Our production halls take power from overhead busbar trunking, and machines move several times a year. We need a metered tap-off box: it plugs onto the trunking, feeds one three-phase load through fuses and reports the energy used.

1. Trunking: horizontal, with top and bottom rails 240 mm over their outer edges and 30 mm front to back. Five upright-stacked tabs (L1, L2, L3, N, PE from the top), 6 mm thick at 42 mm pitch. PE alone has a key slot.
2. Supply 230/400 V, 50 Hz; 530 A continuous in 35 °C air; prospective fault current 50 kA.
3. It takes the IEC 60269-2 knife-blade (NH) fuses that our electricians stock.
4. At most 820 mm along the trunking, 520 high and 400 deep over everything; 55 kg with fuses.
5. One fitter with a hoist hangs it. The trunking must carry it before any contact meets. Earth makes at least 3 mm before the rest.
6. Switching by hand, at most 300 N. Off can be padlocked, and the door shuts both on and off.
7. It cannot leave the trunking while switched on, nor be switched on while released.
8. The door takes our double-bit key and opens at least 90 degrees. With it open, no finger reaches a bare live phase part.
9. IP54.
10. Cables leave below (one, 40 mm across) or at the left end (single-cores, entries cut on site), with DIN 46235 lugs for M12.
11. Readings by RS485, chained from box to box through M12 A-coded sockets.
12. 500 a year. The maker is a sheet-metal and switchgear shop, with no press dies for large panels and hand assembly only.

# The design

**Which way the current runs**

530 A rules out an NH2 fuse at 400 A, so I take NH3, 630 A. In a closed box I derate it to 530 A, and I size the copper for that.

The fuse is 150 mm over its blades, and each phase needs a plug jaw, a fuse, a current transformer and a terminal in series. Laid end to end, that chain takes about 470 mm from plug to terminal, and the cables want another 185 mm to bend. Stood upright it would be some 655 mm, past the 520 mm limit. So the chain lies along the trunking: plug at the right, fuses in the middle, terminals at the left. The housing is 704 x 398 x 269.5 mm.

A separate switch ahead of the fuses is the usual alternative. Even one no longer than a fuse would stretch the 730 mm overall length to 880, against 820 allowed. I let the fuses be the switch: they hang in a hinged carrier whose blades enter and leave six jaws.

**Off, under a shut door**

The carrier pivots at its left end and opens to 60 degrees for a fuse change. If that were also OFF, its grip would stand about 401 mm in front of the rear wall. With 55 mm of trunking parts behind, that is 456 mm, and the limit is 400. So OFF is at 20 degrees. There the grip is about 5 mm under the door, and more than 20 mm separates each fuse from its feed jaw. A sprung 8 mm pin enters the carrier's cheek at ON and slips under the cheek at OFF, so the carrier cannot swing shut. A padlock through the same bracket does the pin's work.

The feed jaws are 199 mm from the pivot, the load jaws 77.5 and the grip 277. Allowing 73 N of drag a jaw, the hand force is 3 x 73 x (199 + 77.5) / 277 = 219 N.

Base and carrier are moulded in flame-retardant PBT. Built from sheet, each would need separate barriers, bosses and pivots. Moulding asks for draft, even walls, and slides for the cross holes. Over each feed jaw a moulded chute holds four steel splitter plates, with a mica baffle behind. An apron on the carrier turns the gas away from the hand.

**Copper and contacts**

The links are copper bars 40 x 10 on edge: 530 / 400 = 1.3 A/mm². The outlet's pitch is 42 mm, but a fuse body may be 75 wide, so the poles stand at 82. L1 and L3 are cranked at 45 degrees between the two pitches. Each jaw is two CuCr1Zr fingers, 32 x 3, silvered: 530 / 192 = 2.8 A/mm². Stainless leaf springs behind them keep the pressure on when the copper is warm. A box uses 12 fuse fingers, 10 plug fingers and 12 splitters, 5,000 to 6,000 of each kind a year, and these small parts are worth press dies. The links are cut, bent where they need it, drilled and tapped.

A post under each phase's feed link takes the push of its tab, which would otherwise pry at the link's two screws in the plastic base. The earth jaw and its nose stand 5 mm further out than the others. The tabs are stacked upright and the box swings about an upright line, so that lead holds all through the swing.

**Hanging 47 kg**

Lifting the box straight on would leave the fitter steering five noses into the outlet with the mass on the hoist. Instead two closed M8 bushes welded under the roof take eye bolts, and the left end hooks on first, with a lip 12 mm down behind the top rail. The right end then swings in. A wing on the back strap runs onto the top rail before the noses arrive, so steel sets the height and carries the weight. Four sliding clamps lap the rails by 15 mm and draw the box home against the jaws. I estimate that pull at up to 350 N on the worst clamp, still to be tested. The 4 mm straps are also the stop that squeezes the outlet gasket from 6 to 4. In rivet nuts the thread would start 10 mm down, where a standard eye bolt's 13 mm shank catches only 3. In the bushes it starts right under the 1.5 mm roof, and the shank catches 11.5.

The interlock is a 10 mm stainless shaft with a bent leg behind the bottom rail. The lever on its inner end cannot turn past the closed carrier. Once turned, it lies under the parked carrier and blocks it. The leg has 2.5 mm of play behind the rail.

**Housing and door**

Without large dies, the housing is laser-cut and folded 1.5 mm steel: one shell for back, top and bottom, and two end walls, welded and powder coated. Rims 24 mm wide turn inward to seat the door gasket, which is squeezed from 8 to 5.4. The door has skirts on three sides. On the hinge side a skirt would swing into the end wall. The left end has a blank aluminium plate for the fitter to drill. Aluminium is non-magnetic, so single-core cables do not heat it as they would steel.

The meter, breaker and test block sit on a rail over the plug jaws, and their bridge closes the jaws in. I buy these with the transformers, voltage-tap fuses, latch, gland, sockets, plungers and insulators, because their mating faces are standard.

**Putting it together**

Studs go into the shell, the walls, lugs and bushes are welded on, and the housing is coated. Straps, clamps and plug shroud follow. The switch is built on the bench: jaws to links, links to base, chutes, transformers, terminals. It goes on the mounting plate with neutral and earth, and the whole chassis is lowered in. Then come the meter bridge, interlock, loaded carrier, park plunger, gland, sockets, wiring and guard. Latch, end cover, door and end plate close the box.

**Against the brief**

- Trunking fit: met on the given sizes. The tabs' depth isn't among them: the jaws reach 37.5 mm past the rails' front, and the buyer must confirm that they grip there. A key beside the earth nose bars the wrong way round.
- 530 A at 35 °C: to be tested. I estimate 190 W lost at 530 A. Over 1.15 m² at 5.5 W/m²K that is 30 K, so 65 °C inside. The meter is rated for 70, which is a thin margin. Over the plug jaws the air may be hotter: if the test finds more than 70, the meter must move or be rated higher.
- 50 kA: to be tested. It rests on the fuses limiting the current.
- NH fuses: size NH3 fits. Whether the electricians stock it at 630 A is still to be asked.
- Size: met, 730 x 466 x 352 mm over cover, gland, handle and straps.
- Mass: met by estimate, 47 kg against 55; to be weighed.
- Carried before contact: met, as the wing reaches 50 mm past the rails' front and the earth fingers 42.5. Earth first: met, 5 mm against 3. One fitter with a hoist: to be tried.
- Hand force: 219 N by calculation, to be tested. Speed depends on the hand, as there is no spring drive. Switching on load must be tested at a slow hand's speed; if the arc escapes the chutes, the carrier needs a spring drive, which takes room and must be loaded by hand: size and the 300 N must then be checked again.
- Padlock, and door shut on and off: met.
- Interlock both ways: met. The leg laps the bottom rail by 25 mm, and the turned lever reaches 8 mm in under the carrier's cheek.
- Door: met, 100 degrees with the double-bit key. It is not interlocked with the switch: a key holder can open it on load. It would also swing freely while open, so each box must come with a 6 mm ball-lock pin for the key's ring; its hole is drawn, the pin is not in the model yet. Pushed down through the lower hinge lug, behind the door's arm, it holds the door within 2 degrees of 100.
- Finger safety: to be tested. The feed jaws stand 8 mm behind 7 mm slots, and a clear guard covers the cable room. Past the end of the switch base a finger could still touch the feed links, and their epoxy coat can chip. Two walls moulded on the base therefore run 60 mm on beside the outer links, to just under the meter bridge; the heat test must include them. The neutral's coat can still be touched there, but the neutral is no phase part.
- IP54: to be tested.
- Cables: met, with M12 studs for the lugs. The M63 gland takes 34 to 45 mm, but one such cable will not carry the full current; that needs single-cores through the end plate. The 630 A fuses could let the one cable overheat, so with it the fitter puts in NH3 fuses rated no higher than the cable; the fitting sheet, still to be written, must say so.
- RS485: met, two M12 sockets looped through the meter.
- No press dies for large panels, hand assembly: met. 500 a year: not shown until assembly is timed and a moulder found for the six mouldings. Changing a jaw or transformer means taking the chassis out to the bench.

OFF also rests on one gap per pole, at the feed side. The load blades are then still between their jaw tips, so a load that can feed back must be isolated at its own end.

The spring drive, which the switching test may yet call for, is not in the model that follows. The box must not be released until all the tests named above are passed.

design.py (build123d, millimetres) builds the pieces and their assembly, and ends with product, the parts list, where each made piece names the folder of its shop programs. Its other words: bodies: what moves as one, the first standing still; joins: how the copies of a body hold; joints: a tree, each at 0 in the pose drawn; after: joints that move first; holds_by: the pair that keeps a setting, or hand, or load; stops: copies that meet at the end of a range; followers: pushed along until they touch; order: each copy with the way it comes from, and how far; show: about six seconds of the product at work; stands: false if it is held, hung or bolted down; mounted: what a wall, door or bench holds; along: threaded on before the wire is fixed; part_of: the larger machine; yearly: how many are made in a year; spec: the ratings, loads, sizes and flows of such a product; tools: tool points with their payload; harnesses: wires and cables with their ends, holds and runs, cut to length. Part 1 of 3:

FILE: design.py
"""Metered plug-in tap-off box for busbar trunking: 400 V, 530 A, NH3 fuse switch-disconnector."""
from math import degrees, hypot, radians, tan

from build123d import *


# Sizes are in the box's own frame: x along it, y up, z from the inside of the rear wall toward the door.
DOOR_L, DOOR_H, SHEET = 712, 406, 1.5
BOX_L, BOX_H = DOOR_L - 8, DOOR_H - 8
END, SIDE = BOX_L / 2, BOX_H / 2 - SHEET  # outside of the end walls, inside of top and bottom
DEPTH, RIM, SKIRT, STEEL, HEAVY = 268, 24, 25, 3, 4  # STEEL: brackets and mounting plate; HEAVY: hinges, straps and clamps
FOAM, FOAM_GAP, THIN_FOAM, THIN_GAP, SEAL_W = 5, 3.6, 2, 1.4, 10  # gaskets, free and squeezed
DOOR_FOAM, DOOR_GAP, OUTLET_FOAM = 8, 5.4, 6  # soft polyurethane, about 10 kPa when squeezed
DOOR_Z = DEPTH + DOOR_GAP
DRAFT, SKIN, WALL, BOSS, PILOT = 0.6, 2.5, 4.4, 8.8, 3.5  # mouldings; bosses for 4.2 screws
M4_HOLE, M5_HOLE, M6_HOLE, STUD_HOLE, M5_CLINCH, M6_CLINCH = 4.5, 5.5, 6.6, 7, 6.4, 8.7
PM = (-1, 1)

# Handle, end cover and fittings
HANDLE_X, HANDLE_W, HANDLE_H, HANDLE_BEVEL = 267, 110, 198, 6
POCKET_W, POCKET_H, RIB_W = 42, 138, 17
HANDLE_T, RIB_T, POCKET_D = 14, 8, 14
CUP_HOLE = (POCKET_W + 2 * SKIN + 1, POCKET_H + 2 * SKIN + 1)
HANDLE_SCREWS = [(40 * i, 82 * j) for i in PM for j in PM]
COVER_H, HUMP_H, COVER_T = 240, 220, 16
COVER_W, HUMP_W, SPARE_Y, SPARE_HOLE = 100, 78, 64, 50.3  # over two spare M50 entries
COVER_SCREWS = [(92 * i, 22 * j) for i in PM for j in PM]
GLAND_X, GLAND_AF, GLAND_L, GLAND_M, GLAND_BORE = -255, 68, 64, 63, 45
PORTS_X, PORT_M = (176, 285), 16
GLAND_Z, PORT_Z = 96, 225  # the gland lies in the plane of the terminals
LIFT_POINTS, RIVET_HOLE = [(330 * i, 105) for i in PM], 11.3  # M8 for eye bolts, over the centre of mass
END_SCREW_Y = 152
END_PLATE, END_PLATE_T, END_OPENING, END_PLATE_Z, RIVET_HEAD = (350, 206), 4, (260, 156), 124, 1.5
END_SCREWS = [(END_SCREW_Y * i, 89 * j) for i in PM for j in PM]

# Hinges and latch
HINGE_IN, HINGE_DOWN, HUB_R, ARM_Y, LUGS_Y, DOOR_STOP_R, DOOR_OPEN = 10.5, 16, 7.5, 166, (-171, 173), 36, 100  # the lower lug carries the door
PIN_D, PIVOT_GRIP, HINGE_GRIP, BUSH_L = 6, 7.6, 16, 7
PIN_SHANK, PIN_HEAD, PIN_HEAD_T, PIN_TIP, PIN_LEAD, GROOVE_D, GROOVE_W = PIN_D - 0.1, 10, 2, 3.3, 0.5, 5, 0.8
HINGE_X, HINGE_Z = HINGE_IN - END, DEPTH - HINGE_DOWN
LATCH_Z, LATCH_L, LATCH_HEAD, LATCH_M, LATCH_FLATS, LATCH_SQUARE, KEEPER_UP, KEEPER_W, KEEPER_FOOT = 195, 60, 5, 22, 20, 8, 30, 24, 140
WELL_Z = LATCH_HEAD + THIN_GAP

# Conductors
BUSH_H, POST_H, BAR_H, BAR_T, BAR_R = 14, 30, 40, 10, 15
PLATE_Z, INSERTS = BUSH_H + STEEL, [(0, 10.5), (POST_H, POST_H - 10.5)]
FLOOR_Z = PLATE_Z + POST_H
BAR_Z, BAR_TOP = FLOOR_Z + BAR_H / 2, FLOOR_Z + BAR_H
PLUG_X, PLUG_PITCH, EARTH_LEAD, CRANK_X = 290, 42, 5, 236
PLUGS = [(PLUG_PITCH * (2 - i), EARTH_LEAD * (i == 4)) for i in range(5)]  # y and lead of L1, L2, L3, N, PE
FUSE_X, FUSE_Y, POLE_PITCH = 44, PLUG_PITCH, 82
POLES = (POLE_PITCH, 0, -POLE_PITCH)
PHASES_Y = [FUSE_Y + y for y in POLES]
NEUTRAL_Y, EARTH_Y, BAR_END, NEUTRAL_END = -108, -149, -166, -60
TERMINAL_D, ANGLE_R, POST_IN, TAP_DEPTH = 13.5, 12, 33, 16
PAD_Y, PAD_Z = BAR_H / 2 + ANGLE_R - BAR_T / 2, BAR_H / 2 + ANGLE_R  # a terminal's stud, from its link's middle
NEUTRAL_POSTS_X, EARTH_POSTS_X = (NEUTRAL_END + POST_IN, 25, 77, 156), (BAR_END + POST_IN, 140)
FEED_POST_X = 180  # holds each feed link against the push of the outlet's tab
TAP_X, NEUTRAL_TAP_X, EARTH_TAP_X, TAP_LUG, CT_X, CT_T = -109, 0, 120, (16, 28), -85, 30
SHROUD_X, SHROUD_STUDS = (-42, 24), [(x, 122 * j) for x in (-28, 16) for j in PM]
OUTLET, SHROUD_EDGE = (64, 206), 37

# Fuse switch, about the middle fuse: IEC 60269-2 size NH3
BLADE_L, BLADE_T, BLADE_H, LUG_GAP, LUG_T, LUG_UP, LUG_NECK = 150, 6, 32, 62, 2.5, 60, 5
LUG_LIMITS, LUG_SLIDE = (59.5, 70.5), 10  # the least inside and the most outside the grip lugs
FINGER_W, FINGER_T, LEAF_W, LEAF_T, FUSE_REACH, PLUG_REACH, JAW_BOLTS = 32, 3, 28, 1, 89, 110, (-10, 10)
KNEE, FLARE = 46, 12  # from a finger's tip to its crank, and to its contact face
LOAD_JAW, FEED_JAW = -57.5, 64  # a body of 75 swings in clear; the feed jaw stands 8 back in its chute, beyond a finger's tip
JAW_HALF = BAR_T / 2 + FINGER_T + LEAF_T
BLADE_Z, NOSE_Z = BAR_Z + FUSE_REACH - BLADE_H, BAR_Z - PLUG_REACH - 3 - SKIN
PIVOT_X, PIVOT_Z, HEEL, CROSS_X = -135, BLADE_Z + 8, 12, 94
BASE_TOP, BASE_HALF, CARRIER_HALF = PIVOT_Z + 10, 1.5 * POLE_PITCH + WALL / 2, 129
BASE_BOLTS = [(x, 110 * j) for x in (-80, 20) for j in PM]
LINK_SCREWS, LOAD_PATH = (-72, 55, 80), [(FUSE_X + LOAD_JAW + FINGER_W / 2, 0), (BAR_END, 0)]
CARRIER_X, CARRIER_T, TRAY_H, WINDOW_HALF, PANE_T = (-95.5, 104), 4.5, 20, 56, 2
CARRIER_Z = BLADE_Z + LUG_UP + LUG_NECK - CARRIER_T
PARK, CARRIER_OPEN, TAIL_STOP = 20, 60, (32, -36)  # OFF under the shut door; open, where the cheeks' tails meet the base, from the pivot
PARK_X, PARK_Z, PARK_PIN, PARK_THREAD, PARK_GAP = 78, 173, 8, 26, 1.5
PARK_Y, PARK_W = FUSE_Y - CARRIER_HALF - PARK_GAP, (-28, 17)
PARK_BOLTS = [(FUSE_X + PARK_X + x, -128) for x in (-17, 6)]
WINDOW_SCREWS = [(44 * i, POLE_PITCH / 2 * j) for i in PM for j in PM]
GRIP_X, GRIP_Z = (132, 152), (-12, -36)
CHUTE_X, CHUTE_L, CHUTE_WALL, CHUTE_HALF, CHUTE_H = 40, 49, 2, 22, CARRIER_Z - FLOOR_Z
CHUTE_FOOT, CHUTE_EAR, FOOT_T = (30, 30), (24.5, 116), 3
SPLITTERS, SPLITTER_T, SPLITTER_W, SPLITTER_L = [112 + 4.5 * i for i in range(4)], 1.5, 37.6, CHUTE_L - CHUTE_WALL - 0.3

# Trunking side: the box is hooked on at its left end and swung in; rails 240 over their edges, 30 wide, corners R4
RAIL_Y, RAIL_W, STRAPS_X, STRAP_W, STUD_SPAN, HOOK_LIP = 120, 30, (-312, 210), 60, 36, 12
CLAMP_STUD, CLAMP_HEEL, CLAMP_LAP, CLAMP_NIP, CLAMP_RANGE = 48, 12, 15, 0.8, (-2, 28)
CLAMPS = [(x, j) for j in PM for x in STRAPS_X]
LOCK_X, LOCK_Y, LOCK_D, LEG_Z, LEG_L, LEG_R, SHELF_X, SHELF_Z = 55, -131, 10, -43, 36, 15, (-59, 89), 146
LEVER_Z, LEVER_T, LEVER_W, STOP_R, DETENT_R, CROSS_PIN, LOCK_TURN, LOCK_STUD_Z = SHELF_Z + 1.3, 12, 30, 22, 38, 4, 90, 115
REAR_STUDS = [(x + STUD_SPAN / 2 * i, (RAIL_Y + CLAMP_STUD) * j) for x, j in CLAMPS for i in PM]
LOCK_STUDS = [(LOCK_X + STUD_SPAN / 2 * i, LOCK_STUD_Z) for i in PM]
LOCK_PINS_Z, LOCK_TOP, DETENT_HOLE = (SHELF_Z - 10, LEVER_Z + LEVER_T / 2), 162, 3.2

# Meter, guard and earthing
BRIDGE_X, BRIDGE_Z, BRIDGE_T, PLATE_X, PLATE_HALF, BOLT_Y = (187, 326), 107, 2, (-312, 326), 173, 163
BRIDGE_BOLTS = [(x, BOLT_Y * j) for x in (210, 310) for j in PM]
PLATE_BOLTS = [(-190, BOLT_Y * j) for j in PM]
POSTS = [(BAR_END + POST_IN, y) for y in PHASES_Y] + [(x, NEUTRAL_Y) for x in NEUTRAL_POSTS_X] + [(FEED_POST_X, y) for y in PHASES_Y]
EARTH_POSTS = [(x, EARTH_Y) for x in EARTH_POSTS_X]
GUARD_H, GUARD_HALF = BASE_TOP - PLATE_Z, 192
PILLARS = [(-302, 148 * j) for j in PM] + [(-118, y + 58) for y in PHASES_Y[1:]] + [(-80, -BOLT_Y)]
PLATE_NUTS = PILLARS + PARK_BOLTS + [(FUSE_X + x, FUSE_Y + y) for x, y in BASE_BOLTS]
DIN_X, DIN_Y, DIN_L, DIN_H = 264, 15, 225, 7.5
DIN_SCREWS = [(DIN_X, DIN_Y + 100 * j) for j in PM]
METER_W, METER_H, BREAKER_W, BREAKER_H, BLOCK_W, BLOCK_H, STOP_W, METER_PITCH, MOUTH_UP = 72, 90, 53.4, 85, 48, 84, 8, 6.5, 24
LATCH_ROOM = 14  # the rail stays empty under the latch
METER_Y, BLOCK_Y, BREAKER_Y = -LATCH_ROOM - METER_W / 2, LATCH_ROOM + BLOCK_W / 2, LATCH_ROOM + BLOCK_W + BREAKER_W / 2
STOPS_Y = [METER_Y - (METER_W + STOP_W) / 2, *(j * (LATCH_ROOM - STOP_W / 2) for j in PM), BREAKER_Y + (BREAKER_W + STOP_W) / 2]
MOUTH_Z = BRIDGE_Z + DIN_H + MOUTH_UP
PLATE_TIES, WALL_TIES = [(-103, y + 36, PLATE_Z) for y in PHASES_Y], [(-30, SIDE, 40), (60, SIDE, 70), (150, SIDE, 95)]
BRIDGE_TIES, PORT_TIES = [(198, 132, BRIDGE_Z), (165, -115, BRIDGE_Z), (280, -125, BRIDGE_Z)], [(x, -SIDE, 170) for x in PORTS_X]
DOOR_STUD, WALL_STUDS, FLOOR_STUD, PLATE_STUD = (-300, 60), [(SHEET - END, -70, 228), (SHEET - END, 70, 27)], (0, -SIDE, 60), (110, -60)
LUG_PALM, MID_Z = 1.5, BOX_H / 2 + GLAND_L
ON_FLOOR, HANGING = (Align.CENTER, Align.CENTER, Align.MIN), (Align.CENTER, Align.CENTER, Align.MAX)


# ---- Features

def span(size, middle=0):
    return middle - size / 2, middle + size / 2


def pad(x, y, z, draft=0, r=0, blend=0, mode=Mode.ADD):
    """A rectangle extruded from z[0] to z[1], drafted that way; r rounds its corners, blend its far end."""
    with BuildPart(mode=Mode.PRIVATE) as feature:
        with BuildSketch() as outline:
            Rectangle(abs(x[1] - x[0]), abs(y[1] - y[0]))
            if r:
                fillet(outline.vertices(), r)
        extrude(amount=abs(z[1] - z[0]), taper=draft)
        if blend:
            fillet(feature.edges().group_by(Axis.Z)[-1], blend)
    add(Pos(sum(x) / 2, sum(y) / 2, z[0]) * Rot(180 * (z[1] < z[0]), 0, 0) * feature.part, mode=mode)


def pocket(x, y, z, draft=0, r=0, blend=0):
    pad(x, y, z, draft, r, blend, Mode.SUBTRACT)


def bosses(d, z, places=((0, 0),), draft=0, mode=Mode.ADD):
    """Round bosses from z[0] to z[1], drafted that way."""
    height = abs(z[1] - z[0])
    with Locations(*[Pos(x, y, z[0]) * Rot(180 * (z[1] < z[0]), 0, 0) for x, y in places]):
        if draft:
            Cone(d / 2, d / 2 - height * tan(radians(draft)), height, align=ON_FLOOR, mode=mode)
        else:
            Cylinder(d / 2, height, align=ON_FLOOR, mode=mode)


def cored(d, z, places=((0, 0),)):
    bosses(d, z, places, DRAFT, Mode.SUBTRACT)


def holes(d, places=((0, 0),), z=(-300, 300), plane=Plane.XY):
    with Locations(*[plane.location * Pos(x, y, sum(z) / 2) for x, y in places]):
        Cylinder(d / 2, abs(z[1] - z[0]), mode=Mode.SUBTRACT)


def hexagon(flats, z, turn=0, mode=Mode.ADD):
    with BuildSketch(Plane.XY.offset(z[0])) as outline:
        RegularPolygon(flats / 2, 6, major_radius=False, rotation=turn)
    extrude(outline.sketch, z[1] - z[0], mode=mode)


def folded(plane, points, t, width, r=None):
    """A strip bent along its middle line, with an inside radius of one thickness unless given."""
    points = [plane.from_local_coords(p) for p in points]
    with BuildLine() as path:
        here = points[0]
        for corner, following in zip(points[1:], points[2:]):
            into, out = (corner - here).normalized(), (following - corner).normalized()
            setback = ((r or t) + t / 2) * tan(radians(into.get_angle(out)) / 2)
            Line(here, corner - into * setback)
            here = corner + out * setback
            TangentArc(corner - into * setback, here, tangent=into)
        Line(here, points[-1])
    with BuildSketch(Plane(points[0], x_dir=plane.z_dir, z_dir=points[1] - points[0])) as section:
        Rectangle(width, t)
    sweep(section.sketch, path.wire())


def stop_slot(r, start, turn, pin):
    """A curved slot whose ends stop a pin after so many degrees."""
    play = degrees(0.3 / r)
    with BuildSketch() as slot:
        with BuildLine(mode=Mode.PRIVATE):
            arc = CenterArc((0, 0), r, start + play, turn - 2 * play)
        SlotArc(arc, pin + 0.6)
    extrude(slot.sketch, HEAVY, both=True, mode=Mode.SUBTRACT)


# ---- Enclosure

def make_shell():
    y, z = SIDE + SHEET / 2, DEPTH - SHEET / 2
    with BuildPart() as shell:
        folded(Plane.YZ, [(RIM - BOX_H / 2, z), (-y, z), (-y, -SHEET / 2), (y, -SHEET / 2), (y, z), (BOX_H / 2 - RIM, z)], SHEET, BOX_L)
        pocket(span(OUTLET[0], PLUG_X), span(OUTLET[1]), (-SHEET, 0), r=4)
        holes(14, [(LOCK_X, LOCK_Y)])  # interlock grommet
        holes(6, REAR_STUDS + [(PLUG_X + x, y) for x, y in SHROUD_STUDS])  # clinch studs
        holes(6, LOCK_STUDS + [FLOOR_STUD[::2]], (SIDE, BOX_H), Plane.XZ)
        holes(GLAND_M + 0.3, [(GLAND_X, GLAND_Z)], (SIDE, BOX_H), Plane.XZ)  # EN 62444 gland hole M63
        holes(PORT_M + 0.3, [(x, PORT_Z) for x in PORTS_X], (SIDE, BOX_H), Plane.XZ)
        holes(9, LIFT_POINTS, (-SIDE, -BOX_H), Plane.XZ)  # the eye bolts' way to their bushes
    return shell.part


def end_wall():
    """Stands inside the shell, its outer face on x = 0 and its rim toward +x."""
    rim, relief = BOX_H - 2 * RIM - 0.4, DEPTH - 4
    with BuildPart() as wall:
        with BuildSketch(Plane.YZ):
            RectangleRounded(2 * SIDE, DEPTH - SHEET, SHEET, align=(Align.CENTER, Align.MIN))
        extrude(amount=SHEET)
        pocket((0, SHEET), span(rim + 2 * SHEET), (relief, DEPTH))
        folded(Plane.XZ, [(SHEET / 2, relief), (SHEET / 2, DEPTH - SHEET / 2), (RIM, DEPTH - SHEET / 2)], SHEET, rim)
    return wall.part


def make_left_wall():
    face = Plane.YZ.shift_origin((0, 0, END_PLATE_Z))
    with BuildPart() as wall:
        add(end_wall())
        with BuildSketch(face):
            RectangleRounded(*END_OPENING, 10)
        extrude(amount=SHEET, mode=Mode.SUBTRACT)
        holes(RIVET_HOLE, END_SCREWS, plane=face)
    return wall.part


def latch_hole():
    """Two flats keep the latch from turning."""
    with BuildSketch(mode=Mode.PRIVATE) as hole:
        Circle(LATCH_M / 2 + 0.35)
        Rectangle(LATCH_FLATS + 0.5, 2 * LATCH_M, mode=Mode.INTERSECT)
    return hole.sketch


def make_latch_strap():  # takes the latch's moment to the wall's edges
    with BuildPart() as strap:
        pad(span(STRAP_W), (4 - LATCH_Z, DEPTH - 4 - LATCH_Z), (0, HEAVY), r=4)
        extrude(latch_hole(), HEAVY, mode=Mode.SUBTRACT)
    return strap.part


def make_right_wall():
    face = Plane.YZ.shift_origin((0, 0, LATCH_Z))
    with BuildPart() as wall:
        add(end_wall())
        extrude(face * latch_hole(), SHEET, mode=Mode.SUBTRACT)
        holes(SPARE_HOLE, [(SPARE_Y * i, 0) for i in PM], plane=face)
        holes(M4_HOLE, COVER_SCREWS, plane=face)
    return wall.part


def panel(size, t, hole=None, places=(), opening=None, r=4):
    """A flat plate or gasket with a pattern of holes and an opening."""
    with BuildPart() as plate:
        pad(span(size[0]), span(size[1]), (0, t), r=r)
        if hole:
            holes(hole, places)
        if opening:
            pocket(span(opening[0]), span(opening[1]), (0, t), r=r)
    return plate.part


def frame_gasket(opening, t, width=SEAL_W):
    return panel([side + 2 * width for side in opening], t, opening=opening)


def make_end_plate():  # blank and non-magnetic, for the fitter's single-core glands
    with BuildPart() as plate:
        add(panel(END_PLATE, END_PLATE_T, 9, END_SCREWS))
        holes(6, [PLATE_STUD])  # earth stud
    return plate.part


def make_end_gasket():  # the rivet nuts' heads are its stops
    return panel(END_PLATE, THIN_FOAM, 17, END_SCREWS, [side + SEAL_W for side in END_OPENING])


def make_door_gasket():  # bonded to the rim; drawn free, sunk equally into rim and door
    return frame_gasket((BOX_L - 2 * RIM, BOX_H - 2 * RIM), DOOR_FOAM)


def make_outlet_gasket():
    return frame_gasket(OUTLET, OUTLET_FOAM)


def make_cover_gasket():
    return frame_gasket((HUMP_H, HUMP_W), FOAM)


def make_well_gasket():  # between the cover's key well and the latch's head
    return ring(18, (30, 0, THIN_FOAM))


def make_handle_gasket():  # the handle's bosses are its stops
    return panel((HANDLE_W, HANDLE_H), THIN_FOAM, BOSS + 1, HANDLE_SCREWS, CUP_HOLE, 3)


def make_door():  # no skirt on the hinge edge, which swings round the wall
    x, y, z, edge = (DOOR_L - SHEET) / 2, (DOOR_H - SHEET) / 2, SHEET / 2, SHEET - SKIRT
    skirt, relief = DOOR_H - 10, DOOR_L / 2 - 4
    with BuildPart() as door:
        folded(Plane.YZ, [(-y, edge), (-y, z), (y, z), (y, edge)], SHEET, DOOR_L)
        pocket((relief, DOOR_L), span(skirt + 2 * SHEET), (0, SHEET))  # corner reliefs
        folded(Plane.XZ, [(relief, z), (x, z), (x, edge)], SHEET, skirt)
        pocket(span(CUP_HOLE[0], HANDLE_X), span(CUP_HOLE[1]), (0, SHEET), r=3)
        holes(M4_HOLE, [(HANDLE_X + u, v) for u, v in HANDLE_SCREWS])
    return door.part


def make_handle():
    under, inner = HANDLE_T - SKIN, POCKET_W / 2
    with BuildPart() as handle:
        pad(span(HANDLE_W), span(HANDLE_H), (THIN_GAP, HANDLE_T), 1)
        chamfer(handle.edges().group_by(Axis.Z)[-1], HANDLE_BEVEL)
        pad(span(HANDLE_W), span(HANDLE_H), (THIN_GAP, HANDLE_T), 1, 3, mode=Mode.INTERSECT)
        with BuildPart(mode=Mode.SUBTRACT) as hollow:
            pad(span(HANDLE_W - 2 * SKIN), span(HANDLE_H - 2 * SKIN), (THIN_GAP, under), 1)
            chamfer(hollow.edges().group_by(Axis.Z)[-1], HANDLE_BEVEL - 1.5)
        pad(span(POCKET_W + 2 * SKIN), span(POCKET_H + 2 * SKIN), (under, -POCKET_D - SKIN), 1, 3)
        for side in PM:  # wedge ribs beside the pocket, cored from behind
            for z, start, foot, crest, length, mode in ((HANDLE_T, inner, RIB_W, 5, POCKET_H, Mode.ADD),
                                                        (under, inner + SKIN, RIB_W - 3.5, 1.5, POCKET_H - 2 * SKIN, Mode.SUBTRACT)):
                with BuildSketch(Pos(side * (start + foot / 2), 0, z)):
                    Rectangle(foot, length)
                with BuildSketch(Pos(side * (start + 0.2 + crest / 2), 0, z + RIB_T)):
                    Rectangle(crest, length - 0.4)
                loft(ruled=True, mode=mode)
        pocket(span(POCKET_W), span(POCKET_H), (HANDLE_T, -POCKET_D), 1)
        fillet(handle.edges().filter_by_position(Axis.Z, -POCKET_D - 0.01, -POCKET_D + 0.01).filter_by(Axis.Y), 3)
        bosses(BOSS, (under, 0), HANDLE_SCREWS, DRAFT)
        cored(PILOT, (0, under + 0.7), HANDLE_SCREWS)
    return handle.part


def make_end_cover():
    flange, under = FOAM_GAP + SKIN, COVER_T - SKIN
    with BuildPart() as cover:
        pad(span(COVER_H), span(COVER_W), (FOAM_GAP, flange), 1, 4)
        pad(span(HUMP_H), span(HUMP_W), (flange, COVER_T), 45)
        pocket(span(HUMP_H - 2), span(HUMP_W - 2), (FOAM_GAP, under), 45)
        bosses(BOSS, (under, 0), COVER_SCREWS, DRAFT)
        cored(PILOT, (0, under), COVER_SCREWS)
        bosses(26, (under, WELL_Z), draft=DRAFT)  # key well
        cored(21, (COVER_T, WELL_Z))
    return cover.part


def make_hinge_lug():  # a rib along the whole depth of the wall
    wall, rim, rear = SHEET - HINGE_IN, HINGE_DOWN - SHEET, -HINGE_Z
    with BuildPart() as lug:
        with BuildSketch() as outline:
            Polygon((wall, rim), (wall, rear), (2, rear), (16, -60), (50, -20), (50, rim), align=None)
            fillet(outline.vertices().sort_by(Axis.X)[2:], 5)
            chamfer(outline.vertices().sort_by_distance((wall, rim))[0], 2)
        extrude(amount=HEAVY / 2, both=True)
        holes(PIN_D + 0.1)
        stop_slot(DOOR_STOP_R, -90, DOOR_OPEN, PIN_D)
        holes(PIN_D + 0.5, [tuple(Vector(-HUB_R - PIN_D / 2 - 0.5, -22).rotate(Axis.Z, DOOR_OPEN))[:2]])  # a loose pin here, behind the arm, holds the door open
    return lug.part


def make_hinge_arm():  # a swan neck round rim and gasket that runs on as a rib under the door
    neck, outer, rib, top = 30, 50, 300, DOOR_Z - HINGE_Z
    with BuildPart() as arm:
        with BuildSketch() as outline:
            Polygon((-HUB_R, 0), (-HUB_R, -outer), (outer, -outer), (outer, -1), (rib, top - 8), (rib, top),
                    (neck, top), (neck, -neck), (11, -neck), (HUB_R, 0), align=None)
            fillet(outline.vertices().filter_by_position(Axis.Y, -outer, -1), 6)
            Circle(HUB_R)
        extrude(amount=HEAVY / 2, both=True)
        holes(PIN_D + 2)
        holes(PIN_D, [(0, -DOOR_STOP_R)])
    return arm.part


def make_keeper():  # about the hook's outer face on the latch axis; its foot ends just short of the handle's screws
    top, lip = DOOR_Z - LATCH_Z - STEEL / 2, KEEPER_UP - STEEL / 2
    with BuildPart() as keeper:
        folded(Plane.XZ, [(27, top), (7, top), (7, lip), (-7, lip)], STEEL, KEEPER_FOOT)
        with BuildSketch(Plane.YZ):
            Polygon((KEEPER_W / 2, 0), (KEEPER_FOOT / 2, 0), (KEEPER_FOOT / 2, top - 14), (KEEPER_W / 2, lip + 12), align=None)
            mirror(about=Plane.YZ)
        extrude(amount=30, both=True, mode=Mode.SUBTRACT)
    return keeper.part


def pin(grip):
    """Grooved for a DIN 6799 clip."""
    with BuildPart() as part:
        add(ring(0, (PIN_HEAD, -PIN_HEAD_T, 0), (PIN_SHANK, 0, grip), (GROOVE_D, 0, grip + PIN_TIP), (PIN_SHANK, grip + GROOVE_W, grip + PIN_TIP)))
        chamfer(part.edges().sort_by(Axis.Z)[-1], PIN_LEAD)
    return part.part


def make_hinge_pin():
    return pin(HINGE_GRIP)


def make_pivot_pin():  # the fuse carrier's
    return pin(PIVOT_GRIP)


def make_latch_hook():  # its ramp draws the keeper in by 3
    side = KEEPER_W / 2
    reach = hypot(KEEPER_UP, side)
    with BuildPart() as hook:
        with BuildSketch():
            with BuildLine():
                tip, back = (Vector(0, reach + extra).rotate(Axis.Z, 50) for extra in (3, 11))
                root = Vector(0, reach + 11).rotate(Axis.Z, -45)
                Polyline(root, (8, -8), (-4, 11), (side, 22), (side, KEEPER_UP))
                RadiusArc((side, KEEPER_UP), (-side, KEEPER_UP), -reach)
                RadiusArc((-side, KEEPER_UP), tip, -2 * reach)
                Line(tip, back)
                RadiusArc(back, root, reach + 11)
            make_face()
            Circle(13)
            Rectangle(LATCH_SQUARE + 0.1, LATCH_SQUARE + 0.1, mode=Mode.SUBTRACT)
        extrude(amount=STEEL)
    return hook.part


# ---- Trunking side

def strap(hook):
    """Bears on the rails, and so is the outlet gasket's stop. Its wing stands on the top rail and carries the box."""
    half, wing, behind, tip = RAIL_Y + CLAMP_STUD + CLAMP_HEEL + 16, STRAP_W / 2 + 1.5 * HEAVY, HEAVY + RAIL_W + 0.5, 54
    with BuildPart() as part:
        pad(span(STRAP_W), span(2 * half), (0, HEAVY), r=4)
        with BuildPart():
            folded(Plane.XZ.offset(-RAIL_Y), [(STRAP_W / 2 - 1, HEAVY / 2), (wing + 2, HEAVY / 2), (wing + 2, tip)], HEAVY, 2 * (half - RAIL_Y))
            with BuildSketch(Plane.YZ) as outline:
                nose = [(RAIL_Y, behind), (RAIL_Y - 6, behind), (RAIL_Y - HOOK_LIP, behind + 3), (RAIL_Y - HOOK_LIP, tip)] if hook else [(RAIL_Y, tip - 8), (RAIL_Y + 5, tip)]
                Polygon((RAIL_Y, 0), *nose, (half - 6, tip), (half - 6, 0), align=None)
                fillet(outline.vertices().group_by(Axis.Y)[-1], 3)
            extrude(amount=STRAP_W, both=True, mode=Mode.INTERSECT)
        holes(STUD_HOLE, [(x, (RAIL_Y + CLAMP_STUD) * j) for x in span(STUD_SPAN) for j in PM])
    return part.part


def make_hook_strap():  # its lip drops behind the top rail
    return strap(True)


def make_back_strap():  # its wing runs onto the top rail before the plug reaches the outlet
    return strap(False)


def make_clamp():  # a Z that slides over a rail's edge, y = 0; its nuts draw the box home
    half, lip = HEAVY / 2, CLAMP_NIP - RAIL_W - HEAVY / 2
    with BuildPart() as clamp:
        folded(Plane.YZ, [(CLAMP_STUD + CLAMP_HEEL, -half), (half, -half), (half, lip), (-CLAMP_LAP, lip)], HEAVY, STRAP_W)
        with BuildSketch(), Locations(*[(x, CLAMP_STUD - sum(CLAMP_RANGE) / 2) for x in span(STUD_SPAN)]):
            SlotOverall(CLAMP_RANGE[1] - CLAMP_RANGE[0] + 6, M6_HOLE, rotation=90)
        extrude(amount=-HEAVY, mode=Mode.SUBTRACT)
    return clamp.part


def make_plug_shroud():  # its bays are closed all round, and by the meter bridge on top
    flange, top = 3, BRIDGE_Z - BRIDGE_T - 3
    with BuildPart() as shroud:
        pad((SHROUD_X[0] - 4, SHROUD_EDGE), span(270), (0, flange), DRAFT, 5)
        for x in (SHROUD_X[0] + 2, SHROUD_X[1] - 2):  # a comb that braces the links, and the far wall
            pad(span(4, x), span(5 * PLUG_PITCH), (flange, top), DRAFT)
        for i in range(6):  # phase barriers
            pad(SHROUD_X, span(4, (i - 2.5) * PLUG_PITCH), (flange, top), DRAFT)
        pad((FINGER_W / 2 + 3, FINGER_W / 2 + 14), span(3.5, PLUGS[-1][0]), (0, NOSE_Z - EARTH_LEAD), DRAFT)  # key
        for y, lead in PLUGS:
            floor = NOSE_Z - lead + SKIN
            pad(span(FINGER_W + 11), span(32, y), (0, floor - SKIN), DRAFT, 4)
            pocket(span(FINGER_W + 5), span(26, y), (flange, floor), DRAFT, 1.5, 0.8)
            pocket(span(FINGER_W + 5), span(BLADE_T + 5, y), (floor - SKIN, floor), 30)  # finger-safe slot that leads the outlet's tab in
            pocket(span(10, SHROUD_X[0] + 2), span(BAR_T + 2.2, y), (top, FLOOR_Z - lead - 0.5), DRAFT)
            pocket(span(16, SHROUD_X[0] + 2), span(BAR_T + 10, y), (top, top - 12), 20)
        holes(STUD_HOLE, SHROUD_STUDS)
    return shroud.part


def make_interlock_shaft():
    with BuildPart() as shaft:
        with BuildLine(Plane.YZ):
            FilletPolyline((0, LOCK_TOP), (0, LEG_Z), (LEG_L, LEG_Z), radius=LEG_R)
        with BuildSketch(Plane.XY.offset(LOCK_TOP)):
            Circle(LOCK_D / 2)
        sweep()
        holes(CROSS_PIN, [(0, LOCK_PINS_Z[0])], plane=Plane.YZ)
        holes(CROSS_PIN, [(0, LOCK_PINS_Z[1])], plane=Plane.XZ)
    return shaft.part


def make_interlock_bracket():  # about the shaft; the shelf, its top on z = 0, continues the terminal guard
    wall, stud = -SIDE - LOCK_Y, LOCK_STUD_Z - SHELF_Z
    with BuildPart() as bracket:
        folded(Plane.YZ.offset(sum(SHELF_X) / 2), [(wall + STEEL / 2, stud - 14), (wall + STEEL / 2, -STEEL / 2), (37, -STEEL / 2)], STEEL, SHELF_X[1] - SHELF_X[0])
        holes(LOCK_D + 2)
        holes(DETENT_HOLE, [(-DETENT_R, 0), (0, -DETENT_R)])  # detents
        stop_slot(STOP_R, 180, LOCK_TURN, CROSS_PIN)
        with BuildSketch(Plane.XZ), Locations(*[(x, stud - 10) for x in span(STUD_SPAN)]):
            SlotCenterToCenter(20, STUD_HOLE, rotation=90)
        extrude(amount=-wall, mode=Mode.SUBTRACT)
    return bracket.part


def make_interlock_lever():  # its flat stands 2 off the closed carrier's cheek; its round end turns under the parked one
    half, flat, reach = LEVER_W / 2, FUSE_Y - CARRIER_HALF - LOCK_Y - 2, 52
    with BuildPart() as lever:
        with BuildSketch() as outline:
            Polygon((-reach, -half), (reach, -half), (reach, flat), (14, flat), (14, half), (-reach, half), align=None)
            Circle(reach, mode=Mode.INTERSECT)
            fillet(outline.vertices().filter_by(lambda v: abs(v.Y) > 1), 6)
        extrude(amount=LEVER_T)
        holes(LOCK_D + 0.1)
        holes(CROSS_PIN, [(-STOP_R, 0)])
        holes(8, [(-DETENT_R, 0)])
        holes(CROSS_PIN, [(0, LEVER_T / 2)], plane=Plane.XZ)
    return lever.part


# ---- Conductors

def finger(reach):
    """Half a lyre jaw, about its link's middle, as it sits on a blade 6 thick."""
    root, contact = (BAR_T + FINGER_T) / 2, (BLADE_T + FINGER_T) / 2
    with BuildPart() as part:
        folded(Plane.YZ, [(root, -BAR_H / 2), (root, reach - KNEE), (contact, reach - KNEE + 12), (contact, reach - FLARE), (contact + 5, reach - 0.6)], FINGER_T, FINGER_W)
        holes(M6_HOLE, [(0, z) for z in JAW_BOLTS], plane=Plane.XZ)
    return part.part


def leaf(reach):
    """The backing spring, whose tip presses behind the finger's contact face."""
    root, tip = JAW_HALF - LEAF_T / 2, BLADE_T / 2 + FINGER_T + LEAF_T / 2
    with BuildPart() as part:
        folded(Plane.YZ, [(root, -BAR_H / 2), (root, reach - KNEE), (tip, reach - FLARE - 6)], LEAF_T, LEAF_W, 8 * LEAF_T)
        holes(M6_HOLE, [(0, z) for z in JAW_BOLTS], plane=Plane.XZ)
    return part.part


def make_fuse_contact():
    return finger(FUSE_REACH)


def make_plug_contact():
    return finger(PLUG_REACH)


def make_fuse_leaf_spring():
    return leaf(FUSE_REACH)


def make_plug_leaf_spring():
    return leaf(PLUG_REACH)


def link_path(pole):
    """The middle line of L1, L2, L3, N or PE from its plug jaw, cranked at 45 degrees."""
    plug, y = PLUGS[pole][0], (PHASES_Y + [NEUTRAL_Y, EARTH_Y])[pole]
    end = (3 * [FUSE_X + FEED_JAW - FINGER_W / 2] + [NEUTRAL_END, BAR_END])[pole]
    return [(PLUG_X + FINGER_W / 2, plug), *([(CRANK_X, plug), (CRANK_X - abs(y - plug), y)] if y != plug else []), (end, y)]


def link(path, jaws, under, tap=None):
    """A bar 40 x 10 on edge. under: thread and x of the holes in its rear edge; tap: x of a lead's screw, on a bar with a terminal."""
    end, y = path[-1]
    with BuildPart() as bar:
        folded(Plane.XY, path, BAR_T, BAR_H, BAR_R)
        holes(M6_HOLE, [(x, z) for x in jaws for z in JAW_BOLTS], plane=Plane.XZ)
        for d, x in under:
            holes(d, [(x, y)], (-BAR_H / 2, TAP_DEPTH - BAR_H / 2))
        if tap is not None:
            holes(5, [(tap, y)], (BAR_H / 2 - TAP_DEPTH, BAR_H / 2))
            holes(TERMINAL_D, [(end + BAR_H / 2, 0)], plane=Plane.XZ)  # DIN 43673 bar end 40
    return bar.part


def feed_link(pole):
    return link(link_path(pole), (PLUG_X, FUSE_X + FEED_JAW), [(5, FUSE_X + x) for x in LINK_SCREWS[1:]] + [(6, FEED_POST_X)])


def make_feed_link_l1():
    return feed_link(0)


def make_feed_link_l2():
    return feed_link(1)


def make_feed_link_l3():
    return feed_link(2)


def make_neutral_link():
    return link(link_path(3), [PLUG_X], [(6, x) for x in NEUTRAL_POSTS_X], NEUTRAL_TAP_X)


def make_earth_link():
    return link(link_path(4), [PLUG_X], [(6, x) for x in EARTH_POSTS_X], EARTH_TAP_X)


def make_load_link():
    return link(LOAD_PATH, [FUSE_X + LOAD_JAW], [(5, FUSE_X + LINK_SCREWS[0]), (6, BAR_END + POST_IN)], TAP_X)


def make_terminal_angle():  # about its link's bolt; the pad faces the door, with a stud M12 for DIN 46235 lugs
    with BuildPart() as angle:
        folded(Plane.YZ, [(-BAR_T, -BAR_H / 2), (-BAR_T, PAD_Z + BAR_T / 2), (PAD_Y + BAR_H / 2, PAD_Z + BAR_T / 2)], BAR_T, BAR_H, ANGLE_R)
        holes(TERMINAL_D, plane=Plane.XZ)
        holes(12, [(0, PAD_Y)])
    return angle.part


# ---- Fuse switch

def make_switch_base():
    under, end = FLOOR_Z - 4, CROSS_X + WALL / 2
    feet = [(CHUTE_X + CHUTE_FOOT[1], y + CHUTE_FOOT[0] * j) for y in POLES for j in PM]
    stop = PIVOT_X + TAIL_STOP[0] - (PIVOT_Z + TAIL_STOP[1] - 6 - FLOOR_Z) * tan(radians(DRAFT))
    with BuildPart() as base:
        pad(span(2 * end), span(2 * BASE_HALF), (FLOOR_Z, PLATE_Z), DRAFT)
        for y in POLES:  # a hollow under each pole keeps its screws apart
            pocket(span(2 * end - 7), span(POLE_PITCH - 3, y), (PLATE_Z, under), DRAFT, 2, 1)
        for side in PM:
            pad((PIVOT_X - HEEL, end), span(WALL, side * 1.5 * POLE_PITCH), (FLOOR_Z, BASE_TOP), DRAFT)
            pad((stop, stop + WALL), span(6.5, side * (BASE_HALF + 1)), (FLOOR_Z, PIVOT_Z + TAIL_STOP[1] + 12), DRAFT)  # stops the open carrier
            for z in (BRIDGE_Z - BRIDGE_T - 2, PLATE_Z + 1):  # fences that keep fingers off the feed links, up to the meter bridge and down to the plate
                pad((CROSS_X, CROSS_X + 62), span(WALL, side * (POLE_PITCH + 18.5)), (FLOOR_Z, z), DRAFT)  # between the insulators and the bridge's leg
            pad(span(2 * CROSS_X), span(WALL, side * POLE_PITCH / 2), (FLOOR_Z, BASE_TOP), DRAFT)  # phase barriers
            pad(span(WALL, side * CROSS_X), span(3 * POLE_PITCH), (FLOOR_Z, BASE_TOP), DRAFT)
            for y in POLES:  # the links stand in slots of the cross walls
                pocket(span(10, side * CROSS_X), span(BAR_T + 2.6, y), (BASE_TOP, FLOOR_Z), DRAFT)
        bosses(14, (under, PLATE_Z), BASE_BOLTS, DRAFT)
        cored(7.2, (PLATE_Z, FLOOR_Z), BASE_BOLTS)
        bosses(BOSS, (under, under - 9), feet, DRAFT)
        cored(PILOT, (FLOOR_Z, under - 7), feet)
        holes(M5_HOLE, [(x, y) for x in LINK_SCREWS for y in POLES])
        holes(PIN_D, [(PIVOT_X, PIVOT_Z)], plane=Plane.XZ)
    return base.part


def on_carrier(x, z, angle=0):
    """The carrier's point that lies x, z from the pivot when it is open by that angle."""
    point = Vector(x, z).rotate(Axis.Z, -angle)
    return PIVOT_X + point.X, PIVOT_Z - CARRIER_Z + point.Y


def carrier_tail():
    return [on_carrier(TAIL_STOP[0] + x, TAIL_STOP[1] + z, CARRIER_OPEN) for x, z in ((-16, -10), (0, -6), (0, 6))]


def carrier_steps():
    """The room above the cheeks where they fall to the tail and to the grip."""
    tail = carrier_tail()[0]
    with BuildPart() as room:
        with BuildSketch(Plane.XZ):
            Polygon((CARRIER_X[0], 0), (-300, 0), (-300, tail[1]), tail, on_carrier(-HEEL, HEEL), align=None)
            Polygon((CARRIER_X[1], 0), (GRIP_X[0] - 6, GRIP_Z[0]), (300, GRIP_Z[0]), (300, 0), align=None)
        extrude(amount=2 * CARRIER_HALF, both=True)
    return room.part


def make_fuse_carrier():  # the floor's underside is z = 0
    pivot, skirt, width = PIVOT_Z - CARRIER_Z, BASE_TOP + 3 - CARRIER_Z, span(2 * CARRIER_HALF - WALL)
    rest = on_carrier(PARK_X - PIVOT_X, PARK_Z - PIVOT_Z, PARK)[1] + PARK_PIN / 2  # the edge that lies on the park pin
    with BuildPart() as carrier:
        for side in PM:  # cheeks
            pad((PIVOT_X - 40, GRIP_X[1] - 2), span(WALL, side * (CARRIER_HALF - WALL / 2)), (0, pivot - 50), DRAFT)
        with BuildSketch(Plane.XZ):
            Polygon((CARRIER_X[0], 0), on_carrier(-HEEL, HEEL), *carrier_tail(), on_carrier(20, -HEEL), (15, pivot - HEEL), (PARK_X - 30, rest), (CROSS_X, rest),
                    (CARRIER_X[1] + 2, pivot - 20), (GRIP_X[0], GRIP_Z[1]), (GRIP_X[1], GRIP_Z[1]), (GRIP_X[1], 0), align=None)
        extrude(amount=CARRIER_HALF, both=True, mode=Mode.INTERSECT)
        add(carrier_steps(), mode=Mode.SUBTRACT)
        pad(GRIP_X, width, GRIP_Z, DRAFT)
        pocket((GRIP_X[0] + WALL, GRIP_X[1] - WALL), span(2 * (CARRIER_HALF - WALL) - 1), (GRIP_Z[1], GRIP_Z[0] - WALL), DRAFT, 2, 1)
        pad(CARRIER_X, span(2 * CARRIER_HALF), (0, CARRIER_T), DRAFT)
        pad(span(2 * WINDOW_HALF), span(2 * CARRIER_HALF), (0, TRAY_H), DRAFT)
        pocket(span(2 * WINDOW_HALF - 7), span(2 * CARRIER_HALF - 7), (TRAY_H, CARRIER_T), DRAFT, 2, 1)
        pad((CARRIER_X[1] - 4, CARRIER_X[1]), width, (0, pivot - 18), DRAFT)  # an apron keeps the arc's gas from the hand and the meter
        pad((CARRIER_X[0], CARRIER_X[0] + 3), width, (0, skirt), DRAFT)
        for side in PM:  # phase barriers
            pad(span(2 * CROSS_X - 8, -4), span(2.6, side * POLE_PITCH / 2), (0, skirt), DRAFT)
        for y in POLES:  # shows the fuse's rating and indicator
            pocket(span(28), span(44, y), (CARRIER_T, 0), DRAFT, 3)
        with BuildSketch(), Locations(*[(0, y) for y in POLES]):  # keyholes for the grip lugs
            lug, room = sum(LUG_LIMITS) / 4, (LUG_LIMITS[1] - LUG_LIMITS[0]) / 2 + 0.5
            with Locations((lug - LUG_SLIDE, 0), (-lug - LUG_SLIDE, 0)):
                Rectangle(room, 16.4)
            with Locations((lug - LUG_SLIDE / 2, 0)):
                Rectangle(room + LUG_SLIDE, BLADE_T + 0.4)
            with Locations((-lug, 0)):  # two arms, whose barbs close behind the neck
                Rectangle(18, BLADE_T + 0.4)
                with GridLocations(0, 14.4, 1, 2):
                    Rectangle(18, 2)
            with Locations((-lug - room / 2 - 1, 0)), GridLocations(0, BLADE_T + 2.2, 1, 2):
                Circle(1.5, mode=Mode.SUBTRACT)
        extrude(amount=CARRIER_T, mode=Mode.SUBTRACT)
        bosses(BOSS, (CARRIER_T, TRAY_H), WINDOW_SCREWS, DRAFT)
        cored(PILOT, (TRAY_H, CARRIER_T), WINDOW_SCREWS)
        holes(PIN_D + 0.1, [(PIVOT_X, pivot)], plane=Plane.XZ)
        for z in ((-CARRIER_HALF, WALL - CARRIER_HALF), (CARRIER_HALF - WALL, CARRIER_HALF)):  # the park pin latches ON here
            holes(PARK_PIN + 1.5, [(PARK_X, PARK_Z - CARRIER_Z)], z, Plane.XZ)
    return carrier.part


def make_park_bracket():  # about the park pin; a padlock in its eye bars the carrier as the pin does
    foot = PLATE_Z + HEAVY / 2 - PARK_Z
    with BuildPart() as bracket:
        folded(Plane.YZ.offset(sum(PARK_W) / 2), [(-HEAVY / 2, 17), (-HEAVY / 2, foot), (-50, foot)], HEAVY, PARK_W[1] - PARK_W[0])
        fillet(bracket.edges().filter_by(Axis.Y).group_by(Axis.Z)[-1], 6)
        holes(16, plane=Plane.XZ)
        holes(PARK_PIN, [tuple(Vector(-20, 0).rotate(Axis.Z, PARK))[:2]], plane=Plane.XZ)
        holes(STUD_HOLE, [(x - FUSE_X - PARK_X, y - PARK_Y) for x, y in PARK_BOLTS])
    return bracket.part


def make_fuse_window():
    return panel((2 * WINDOW_HALF, 2 * CARRIER_HALF - 1), PANE_T, M4_HOLE, WINDOW_SCREWS)


def chute_hollow():
    """The room round a jaw, with grooves for the splitters above it."""
    inside, back = CHUTE_HALF - SKIN, (CHUTE_L, CHUTE_WALL)
    with BuildPart() as hollow:
        pad(span(2 * inside), (-5, SPLITTERS[0] - 3), back, DRAFT)
        pad(span(2 * inside - 4), (0, CHUTE_H - 3), back, DRAFT)
        for y in SPLITTERS:
            pad(span(2 * inside), span(SPLITTER_T + 1.4, y + SPLITTER_T / 2), back, DRAFT)
    return hollow.part


def make_arc_chute():  # x across the pole, y up from the base's floor, z from the wall beside the fuse
    with BuildPart() as chute:
        pad(span(2 * CHUTE_HALF), (-1, CHUTE_H), (CHUTE_L, 0), DRAFT)
        pad(span(2 * CHUTE_FOOT[0] + 14), (-1, FOOT_T + 0.2), (CHUTE_L, CHUTE_FOOT[1] - 6), DRAFT)
        split(bisect_by=Plane.ZX)
        ears = [(CHUTE_EAR[0] * i, CHUTE_EAR[1]) for i in PM]
        bosses(BOSS, (CHUTE_L, CHUTE_L - 14), ears, DRAFT)
        cored(PILOT, (CHUTE_L, CHUTE_L - 12), ears)
        add(chute_hollow(), mode=Mode.SUBTRACT)
        jaw = BLADE_Z + BLADE_H - FLOOR_Z
        pocket(span(BLADE_T + 3.5), (jaw + 16, CHUTE_H + 5), (0, BLADE_L / 2 + 5 - CHUTE_X), DRAFT)  # the blade's way
        with BuildSketch():  # it narrows before the jaw
            Polygon((0, jaw - BLADE_H - 3), (BLADE_T / 2 + 0.5, jaw - BLADE_H - 3), (BLADE_T / 2 + 0.5, jaw + 8), (BLADE_T / 2 + 1.5, jaw + 17), (0, jaw + 17), align=None)
            mirror(about=Plane.YZ)
        extrude(amount=CHUTE_WALL, mode=Mode.SUBTRACT)
        for side in PM:
            pocket(span(M4_HOLE + 0.1, side * CHUTE_FOOT[0]), (-1, FOOT_T + 1), (CHUTE_FOOT[1] - 6, CHUTE_FOOT[1] + M4_HOLE / 2), DRAFT)
    return chute.part


def make_splitter():  # y from the chute's wall; the notch draws the arc in
    notch = BLADE_L / 2 + 2 - CHUTE_X - CHUTE_WALL
    with BuildPart() as plate:
        with BuildSketch() as outline:
            Rectangle(SPLITTER_W, SPLITTER_L, align=(Align.CENTER, Align.MIN))
            Polygon((-7, 0), (7, 0), (5.5, notch), (0, notch + 7), (-5.5, notch), align=None, mode=Mode.SUBTRACT)
            fillet(outline.vertices(), 1)
        extrude(amount=SPLITTER_T)
    return plate.part


def make_baffle():  # shuts the splitters in and cools the gas that leaves; about the chutes' ears
    with BuildPart() as baffle:
        pad(span(2 * (POLE_PITCH + CHUTE_EAR[0] + 8)), (-19, 19), (0, PANE_T))
        for y in POLES:  # tongues close the chutes down to the links
            pad(span(2 * CHUTE_HALF, y), (BAR_H + 1.5 - CHUTE_EAR[1], 0), (0, PANE_T))
        fillet(baffle.edges().filter_by(Axis.Z), 2)
        holes(M4_HOLE, [(y + CHUTE_EAR[0] * i, 0) for y in POLES for i in PM])
        with BuildSketch(), Locations(*[(y, 2) for y in POLES]), GridLocations(7, 0, 4, 1):
            RectangleRounded(3, 18, 1)
        extrude(amount=PANE_T, mode=Mode.SUBTRACT)
    return baffle.part


# ---- Chassis

def make_mounting_plate():
    with BuildPart() as plate:
        pad((PLATE_BOLTS[0][0] - 12, PLATE_X[1]), span(2 * PLATE_HALF), (0, STEEL), r=4)
        pad((PLATE_X[0], 0), span(2 * PLATE_HALF - 26), (0, STEEL), r=4)
        pocket((PLATE_X[0] + 22, BAR_END - 24), span(260), (0, STEEL), r=12)  # a hold for lowering the chassis in
        pocket((PLUG_X + SHROUD_X[0] - 4, PLUG_X + SHROUD_X[1] + 2), span(5 * PLUG_PITCH + 12), (0, STEEL), r=3)  # one window round all poles
        holes(M6_HOLE, BRIDGE_BOLTS + PLATE_BOLTS + POSTS + EARTH_POSTS)
        holes(LOCK_D + 2, [(LOCK_X, LOCK_Y)])
        holes(M6_CLINCH, PLATE_NUTS)
    return plate.part


def make_meter_bridge():  # also the partition over the plug jaws
    leg, foot, top = PLATE_HALF - 26, PLATE_Z + BRIDGE_T / 2, BRIDGE_Z - BRIDGE_T / 2
    with BuildPart() as bridge:
        folded(Plane.YZ.offset(sum(BRIDGE_X) / 2), [(-PLATE_HALF, foot), (-leg, foot), (-leg, top), (leg, top), (leg, foot), (PLATE_HALF, foot)], BRIDGE_T, BRIDGE_X[1] - BRIDGE_X[0])
        pad((FUSE_X + CROSS_X + 8, DIN_X), span(270), (BRIDGE_Z - BRIDGE_T, BRIDGE_Z), r=4)  # covers the feed links under the grip
        holes(7, BRIDGE_BOLTS)
        holes(M5_CLINCH, DIN_SCREWS)
    return bridge.part


def make_terminal_guard():  # covers the whole cable room, from wall to wall
    switch, cheek = FUSE_X - CROSS_X - 4, CARRIER_HALF - WALL / 2
    with BuildPart() as guard:
        pad((RIM + 2 - END, LOCK_X + SHELF_X[0] - 2), span(2 * GUARD_HALF), (0, PANE_T))
        pocket((switch, END), span(2 * cheek, FUSE_Y), (0, PANE_T))
        for side in PM:  # room for the carrier's cheeks and the hinge lugs
            pocket((FUSE_X + PIVOT_X - 24, END), span(10, FUSE_Y + side * cheek + side - 0.5), (0, PANE_T))
            pocket((-END, HINGE_X + 54), (side * (ARM_Y - 8), side * SIDE), (0, PANE_T))
        fillet(guard.edges().filter_by(Axis.Z), 4)
        holes(M6_HOLE, PILLARS)
    return guard.part


# ---- Bought parts

def make_fuse():  # NH3; the blades' lower edge is z = 0
    with BuildPart() as fuse:
        pad(span(LUG_GAP), span(70), (-14, LUG_UP - 1))
        fillet(fuse.edges().filter_by(Axis.X), 6)
        pad(span(LUG_GAP + 2 * LUG_T), span(58), (-9, LUG_UP - 8))
        pad(span(BLADE_L), span(BLADE_T), (0, BLADE_H))
        for x in span(LUG_GAP + LUG_T):
            pad(span(LUG_T, x), span(20), (0, LUG_UP))
            pad(span(LUG_T, x), span(BLADE_T), (LUG_UP, LUG_UP + LUG_NECK))
            pad(span(LUG_T, x), span(10), (LUG_UP + LUG_NECK, LUG_UP + 10))
    return fuse.part


def make_park_plunger():  # the body of an index plunger, its hexagon's underside on z = 0
    with BuildPart() as body:
        bosses(16, (-PARK_THREAD, 0))
        chamfer(body.edges().group_by(Axis.Z)[0], 0.9)
        hexagon(19, (0, 8))
        holes(PARK_PIN + 0.06)
    return body.part


def make_park_pin():
    low, r, height = 8.3, 15.5, 29
    with BuildPart() as plunger:
        bosses(PARK_PIN, (-PARK_THREAD - PARK_PIN, low))
        chamfer(plunger.edges().group_by(Axis.Z)[0], 0.08 * PARK_PIN)
        with BuildSketch(Plane.XZ):
            with BuildLine():
                neck = Spline((0.62 * r, low), (0.94 * r, low + 0.55 * height), tangents=((-0.1, 1), (1, 0.9)))
                rim = ThreePointArc(neck @ 1, (r, low + 0.65 * height), (0.93 * r, low + 0.76 * height))
                crown = Spline(rim @ 1, (0, low + height), tangents=((-0.6, 0.5), (-1, 0)))
                Polyline(crown @ 1, (0, low), neck @ 0)
            make_face()
        revolve(axis=Axis.Z)
    return plunger.part


def make_detent_body():  # a ball plunger M8 x 16, its nose on z = 0
    with BuildPart() as body:
        bosses(8, (-16, 0))
        chamfer(body.edges().filter_by(GeomType.CIRCLE), 0.64)
        holes(4.44, z=(-0.27, 0))
        holes(4.6, z=(-9.87, -0.27))
        pocket(span(8), span(1.2), (-16, -14.5))
    return body.part

def make_detent_ball():
    with BuildPart() as ball, Locations((0, 0, -0.75)):
        Sphere(2.25)
    return ball.part


def make_tap_fuse():  # screws into a link; the lead's terminal hangs from a collar that turns
    with BuildPart() as holder:
        add(ring(0, (5, -10, 0), (20, 0, 42), (17, 42, 52)))
        pad(span(10), (0, TAP_LUG[0] + 5), (TAP_LUG[1], 42))
    return holder.part


def make_current_transformer():  # window 40.5 x 10.5, its lower edge on z = 0
    with BuildPart() as case:
        pad((0, CT_T), span(70), (-16, 73))
        fillet(case.edges().filter_by(Axis.X), 6)
        pad((-12, 0), span(14), (BAR_H + 0.5, BAR_H + 10))
        pocket((0, CT_T), span(BAR_T + 0.5), (0, BAR_H + 0.5))
        holes(5, [(-6, 0)])
    return case.part


def make_din_rail():  # EN 60715, 35 x 7.5, along y
    with BuildPart() as rail:
        folded(Plane.XZ, [(-17.5, DIN_H - 0.5), (-13, DIN_H - 0.5), (-13, 0.5), (13, 0.5), (13, DIN_H - 0.5), (17.5, DIN_H - 0.5)], 1, DIN_L, 0.8)
        with BuildSketch(), GridLocations(0, 25, 1, DIN_L // 25):
            SlotOverall(15, 5.3, rotation=90)
        extrude(amount=1, mode=Mode.SUBTRACT)
    return rail.part


def rail_case(width, height, shoulder, nose=None):
    """A modular case with an EN 60715 foot; the rail's face is z = 0."""
    pad(span(height), span(width), (-5.5, shoulder))
    if nose:
        pad(span(45), span(width), (shoulder, nose))
    pocket(span(32), span(width), (-5.5, 0))
    pocket(span(35.2), span(width), (-1.2, 0))


def make_meter():
    with BuildPart() as meter:
        rail_case(METER_W, METER_H, 44, 65)
        holes(4, [(x, METER_PITCH * (i - 4.5)) for x in span(METER_H - 14) for i in range(10)], (38, 44))
    return meter.part


def make_breaker():
    with BuildPart() as breaker:
        rail_case(BREAKER_W, BREAKER_H, 44, 68)
        pad((2, 10), span(BREAKER_W - 6), (68, 76))
        holes(7, [(x, BREAKER_W / 3 * i) for x in span(BREAKER_H - 18) for i in (-1, 0, 1)], (38, 44))
    return breaker.part


def make_test_block():  # three sliding links short the transformers
    with BuildPart() as block:
        rail_case(BLOCK_W, BLOCK_H, 36)
        holes(4, [(x, BLOCK_W / 6 * (i - 2.5)) for x in span(BLOCK_H - 14) for i in range(6)], (30, 36))
        for i in (-1, 0, 1):
            pad((-18, -8), span(13, BLOCK_W / 3 * i), (36, 44))
    return block.part


def make_end_stop():
    with BuildPart() as stop:
        rail_case(STOP_W, 45, 28)
    return stop.part


def make_insulator():
    with BuildPart() as insulator:
        bosses(24, (0, POST_H))
        with BuildSketch(Plane.XY.offset(9)):
            RegularPolygon(15, 8)
        extrude(amount=12)
        for z in INSERTS:
            holes(6, z=z)
    return insulator.part


def post(flats, height):
    """A spacer with an M6 stud on top and an M6 thread below."""
    with BuildPart() as part:
        hexagon(flats, (0, height))
        bosses(6, (height, height + 10))
        holes(6, z=(0, 12))
    return part.part
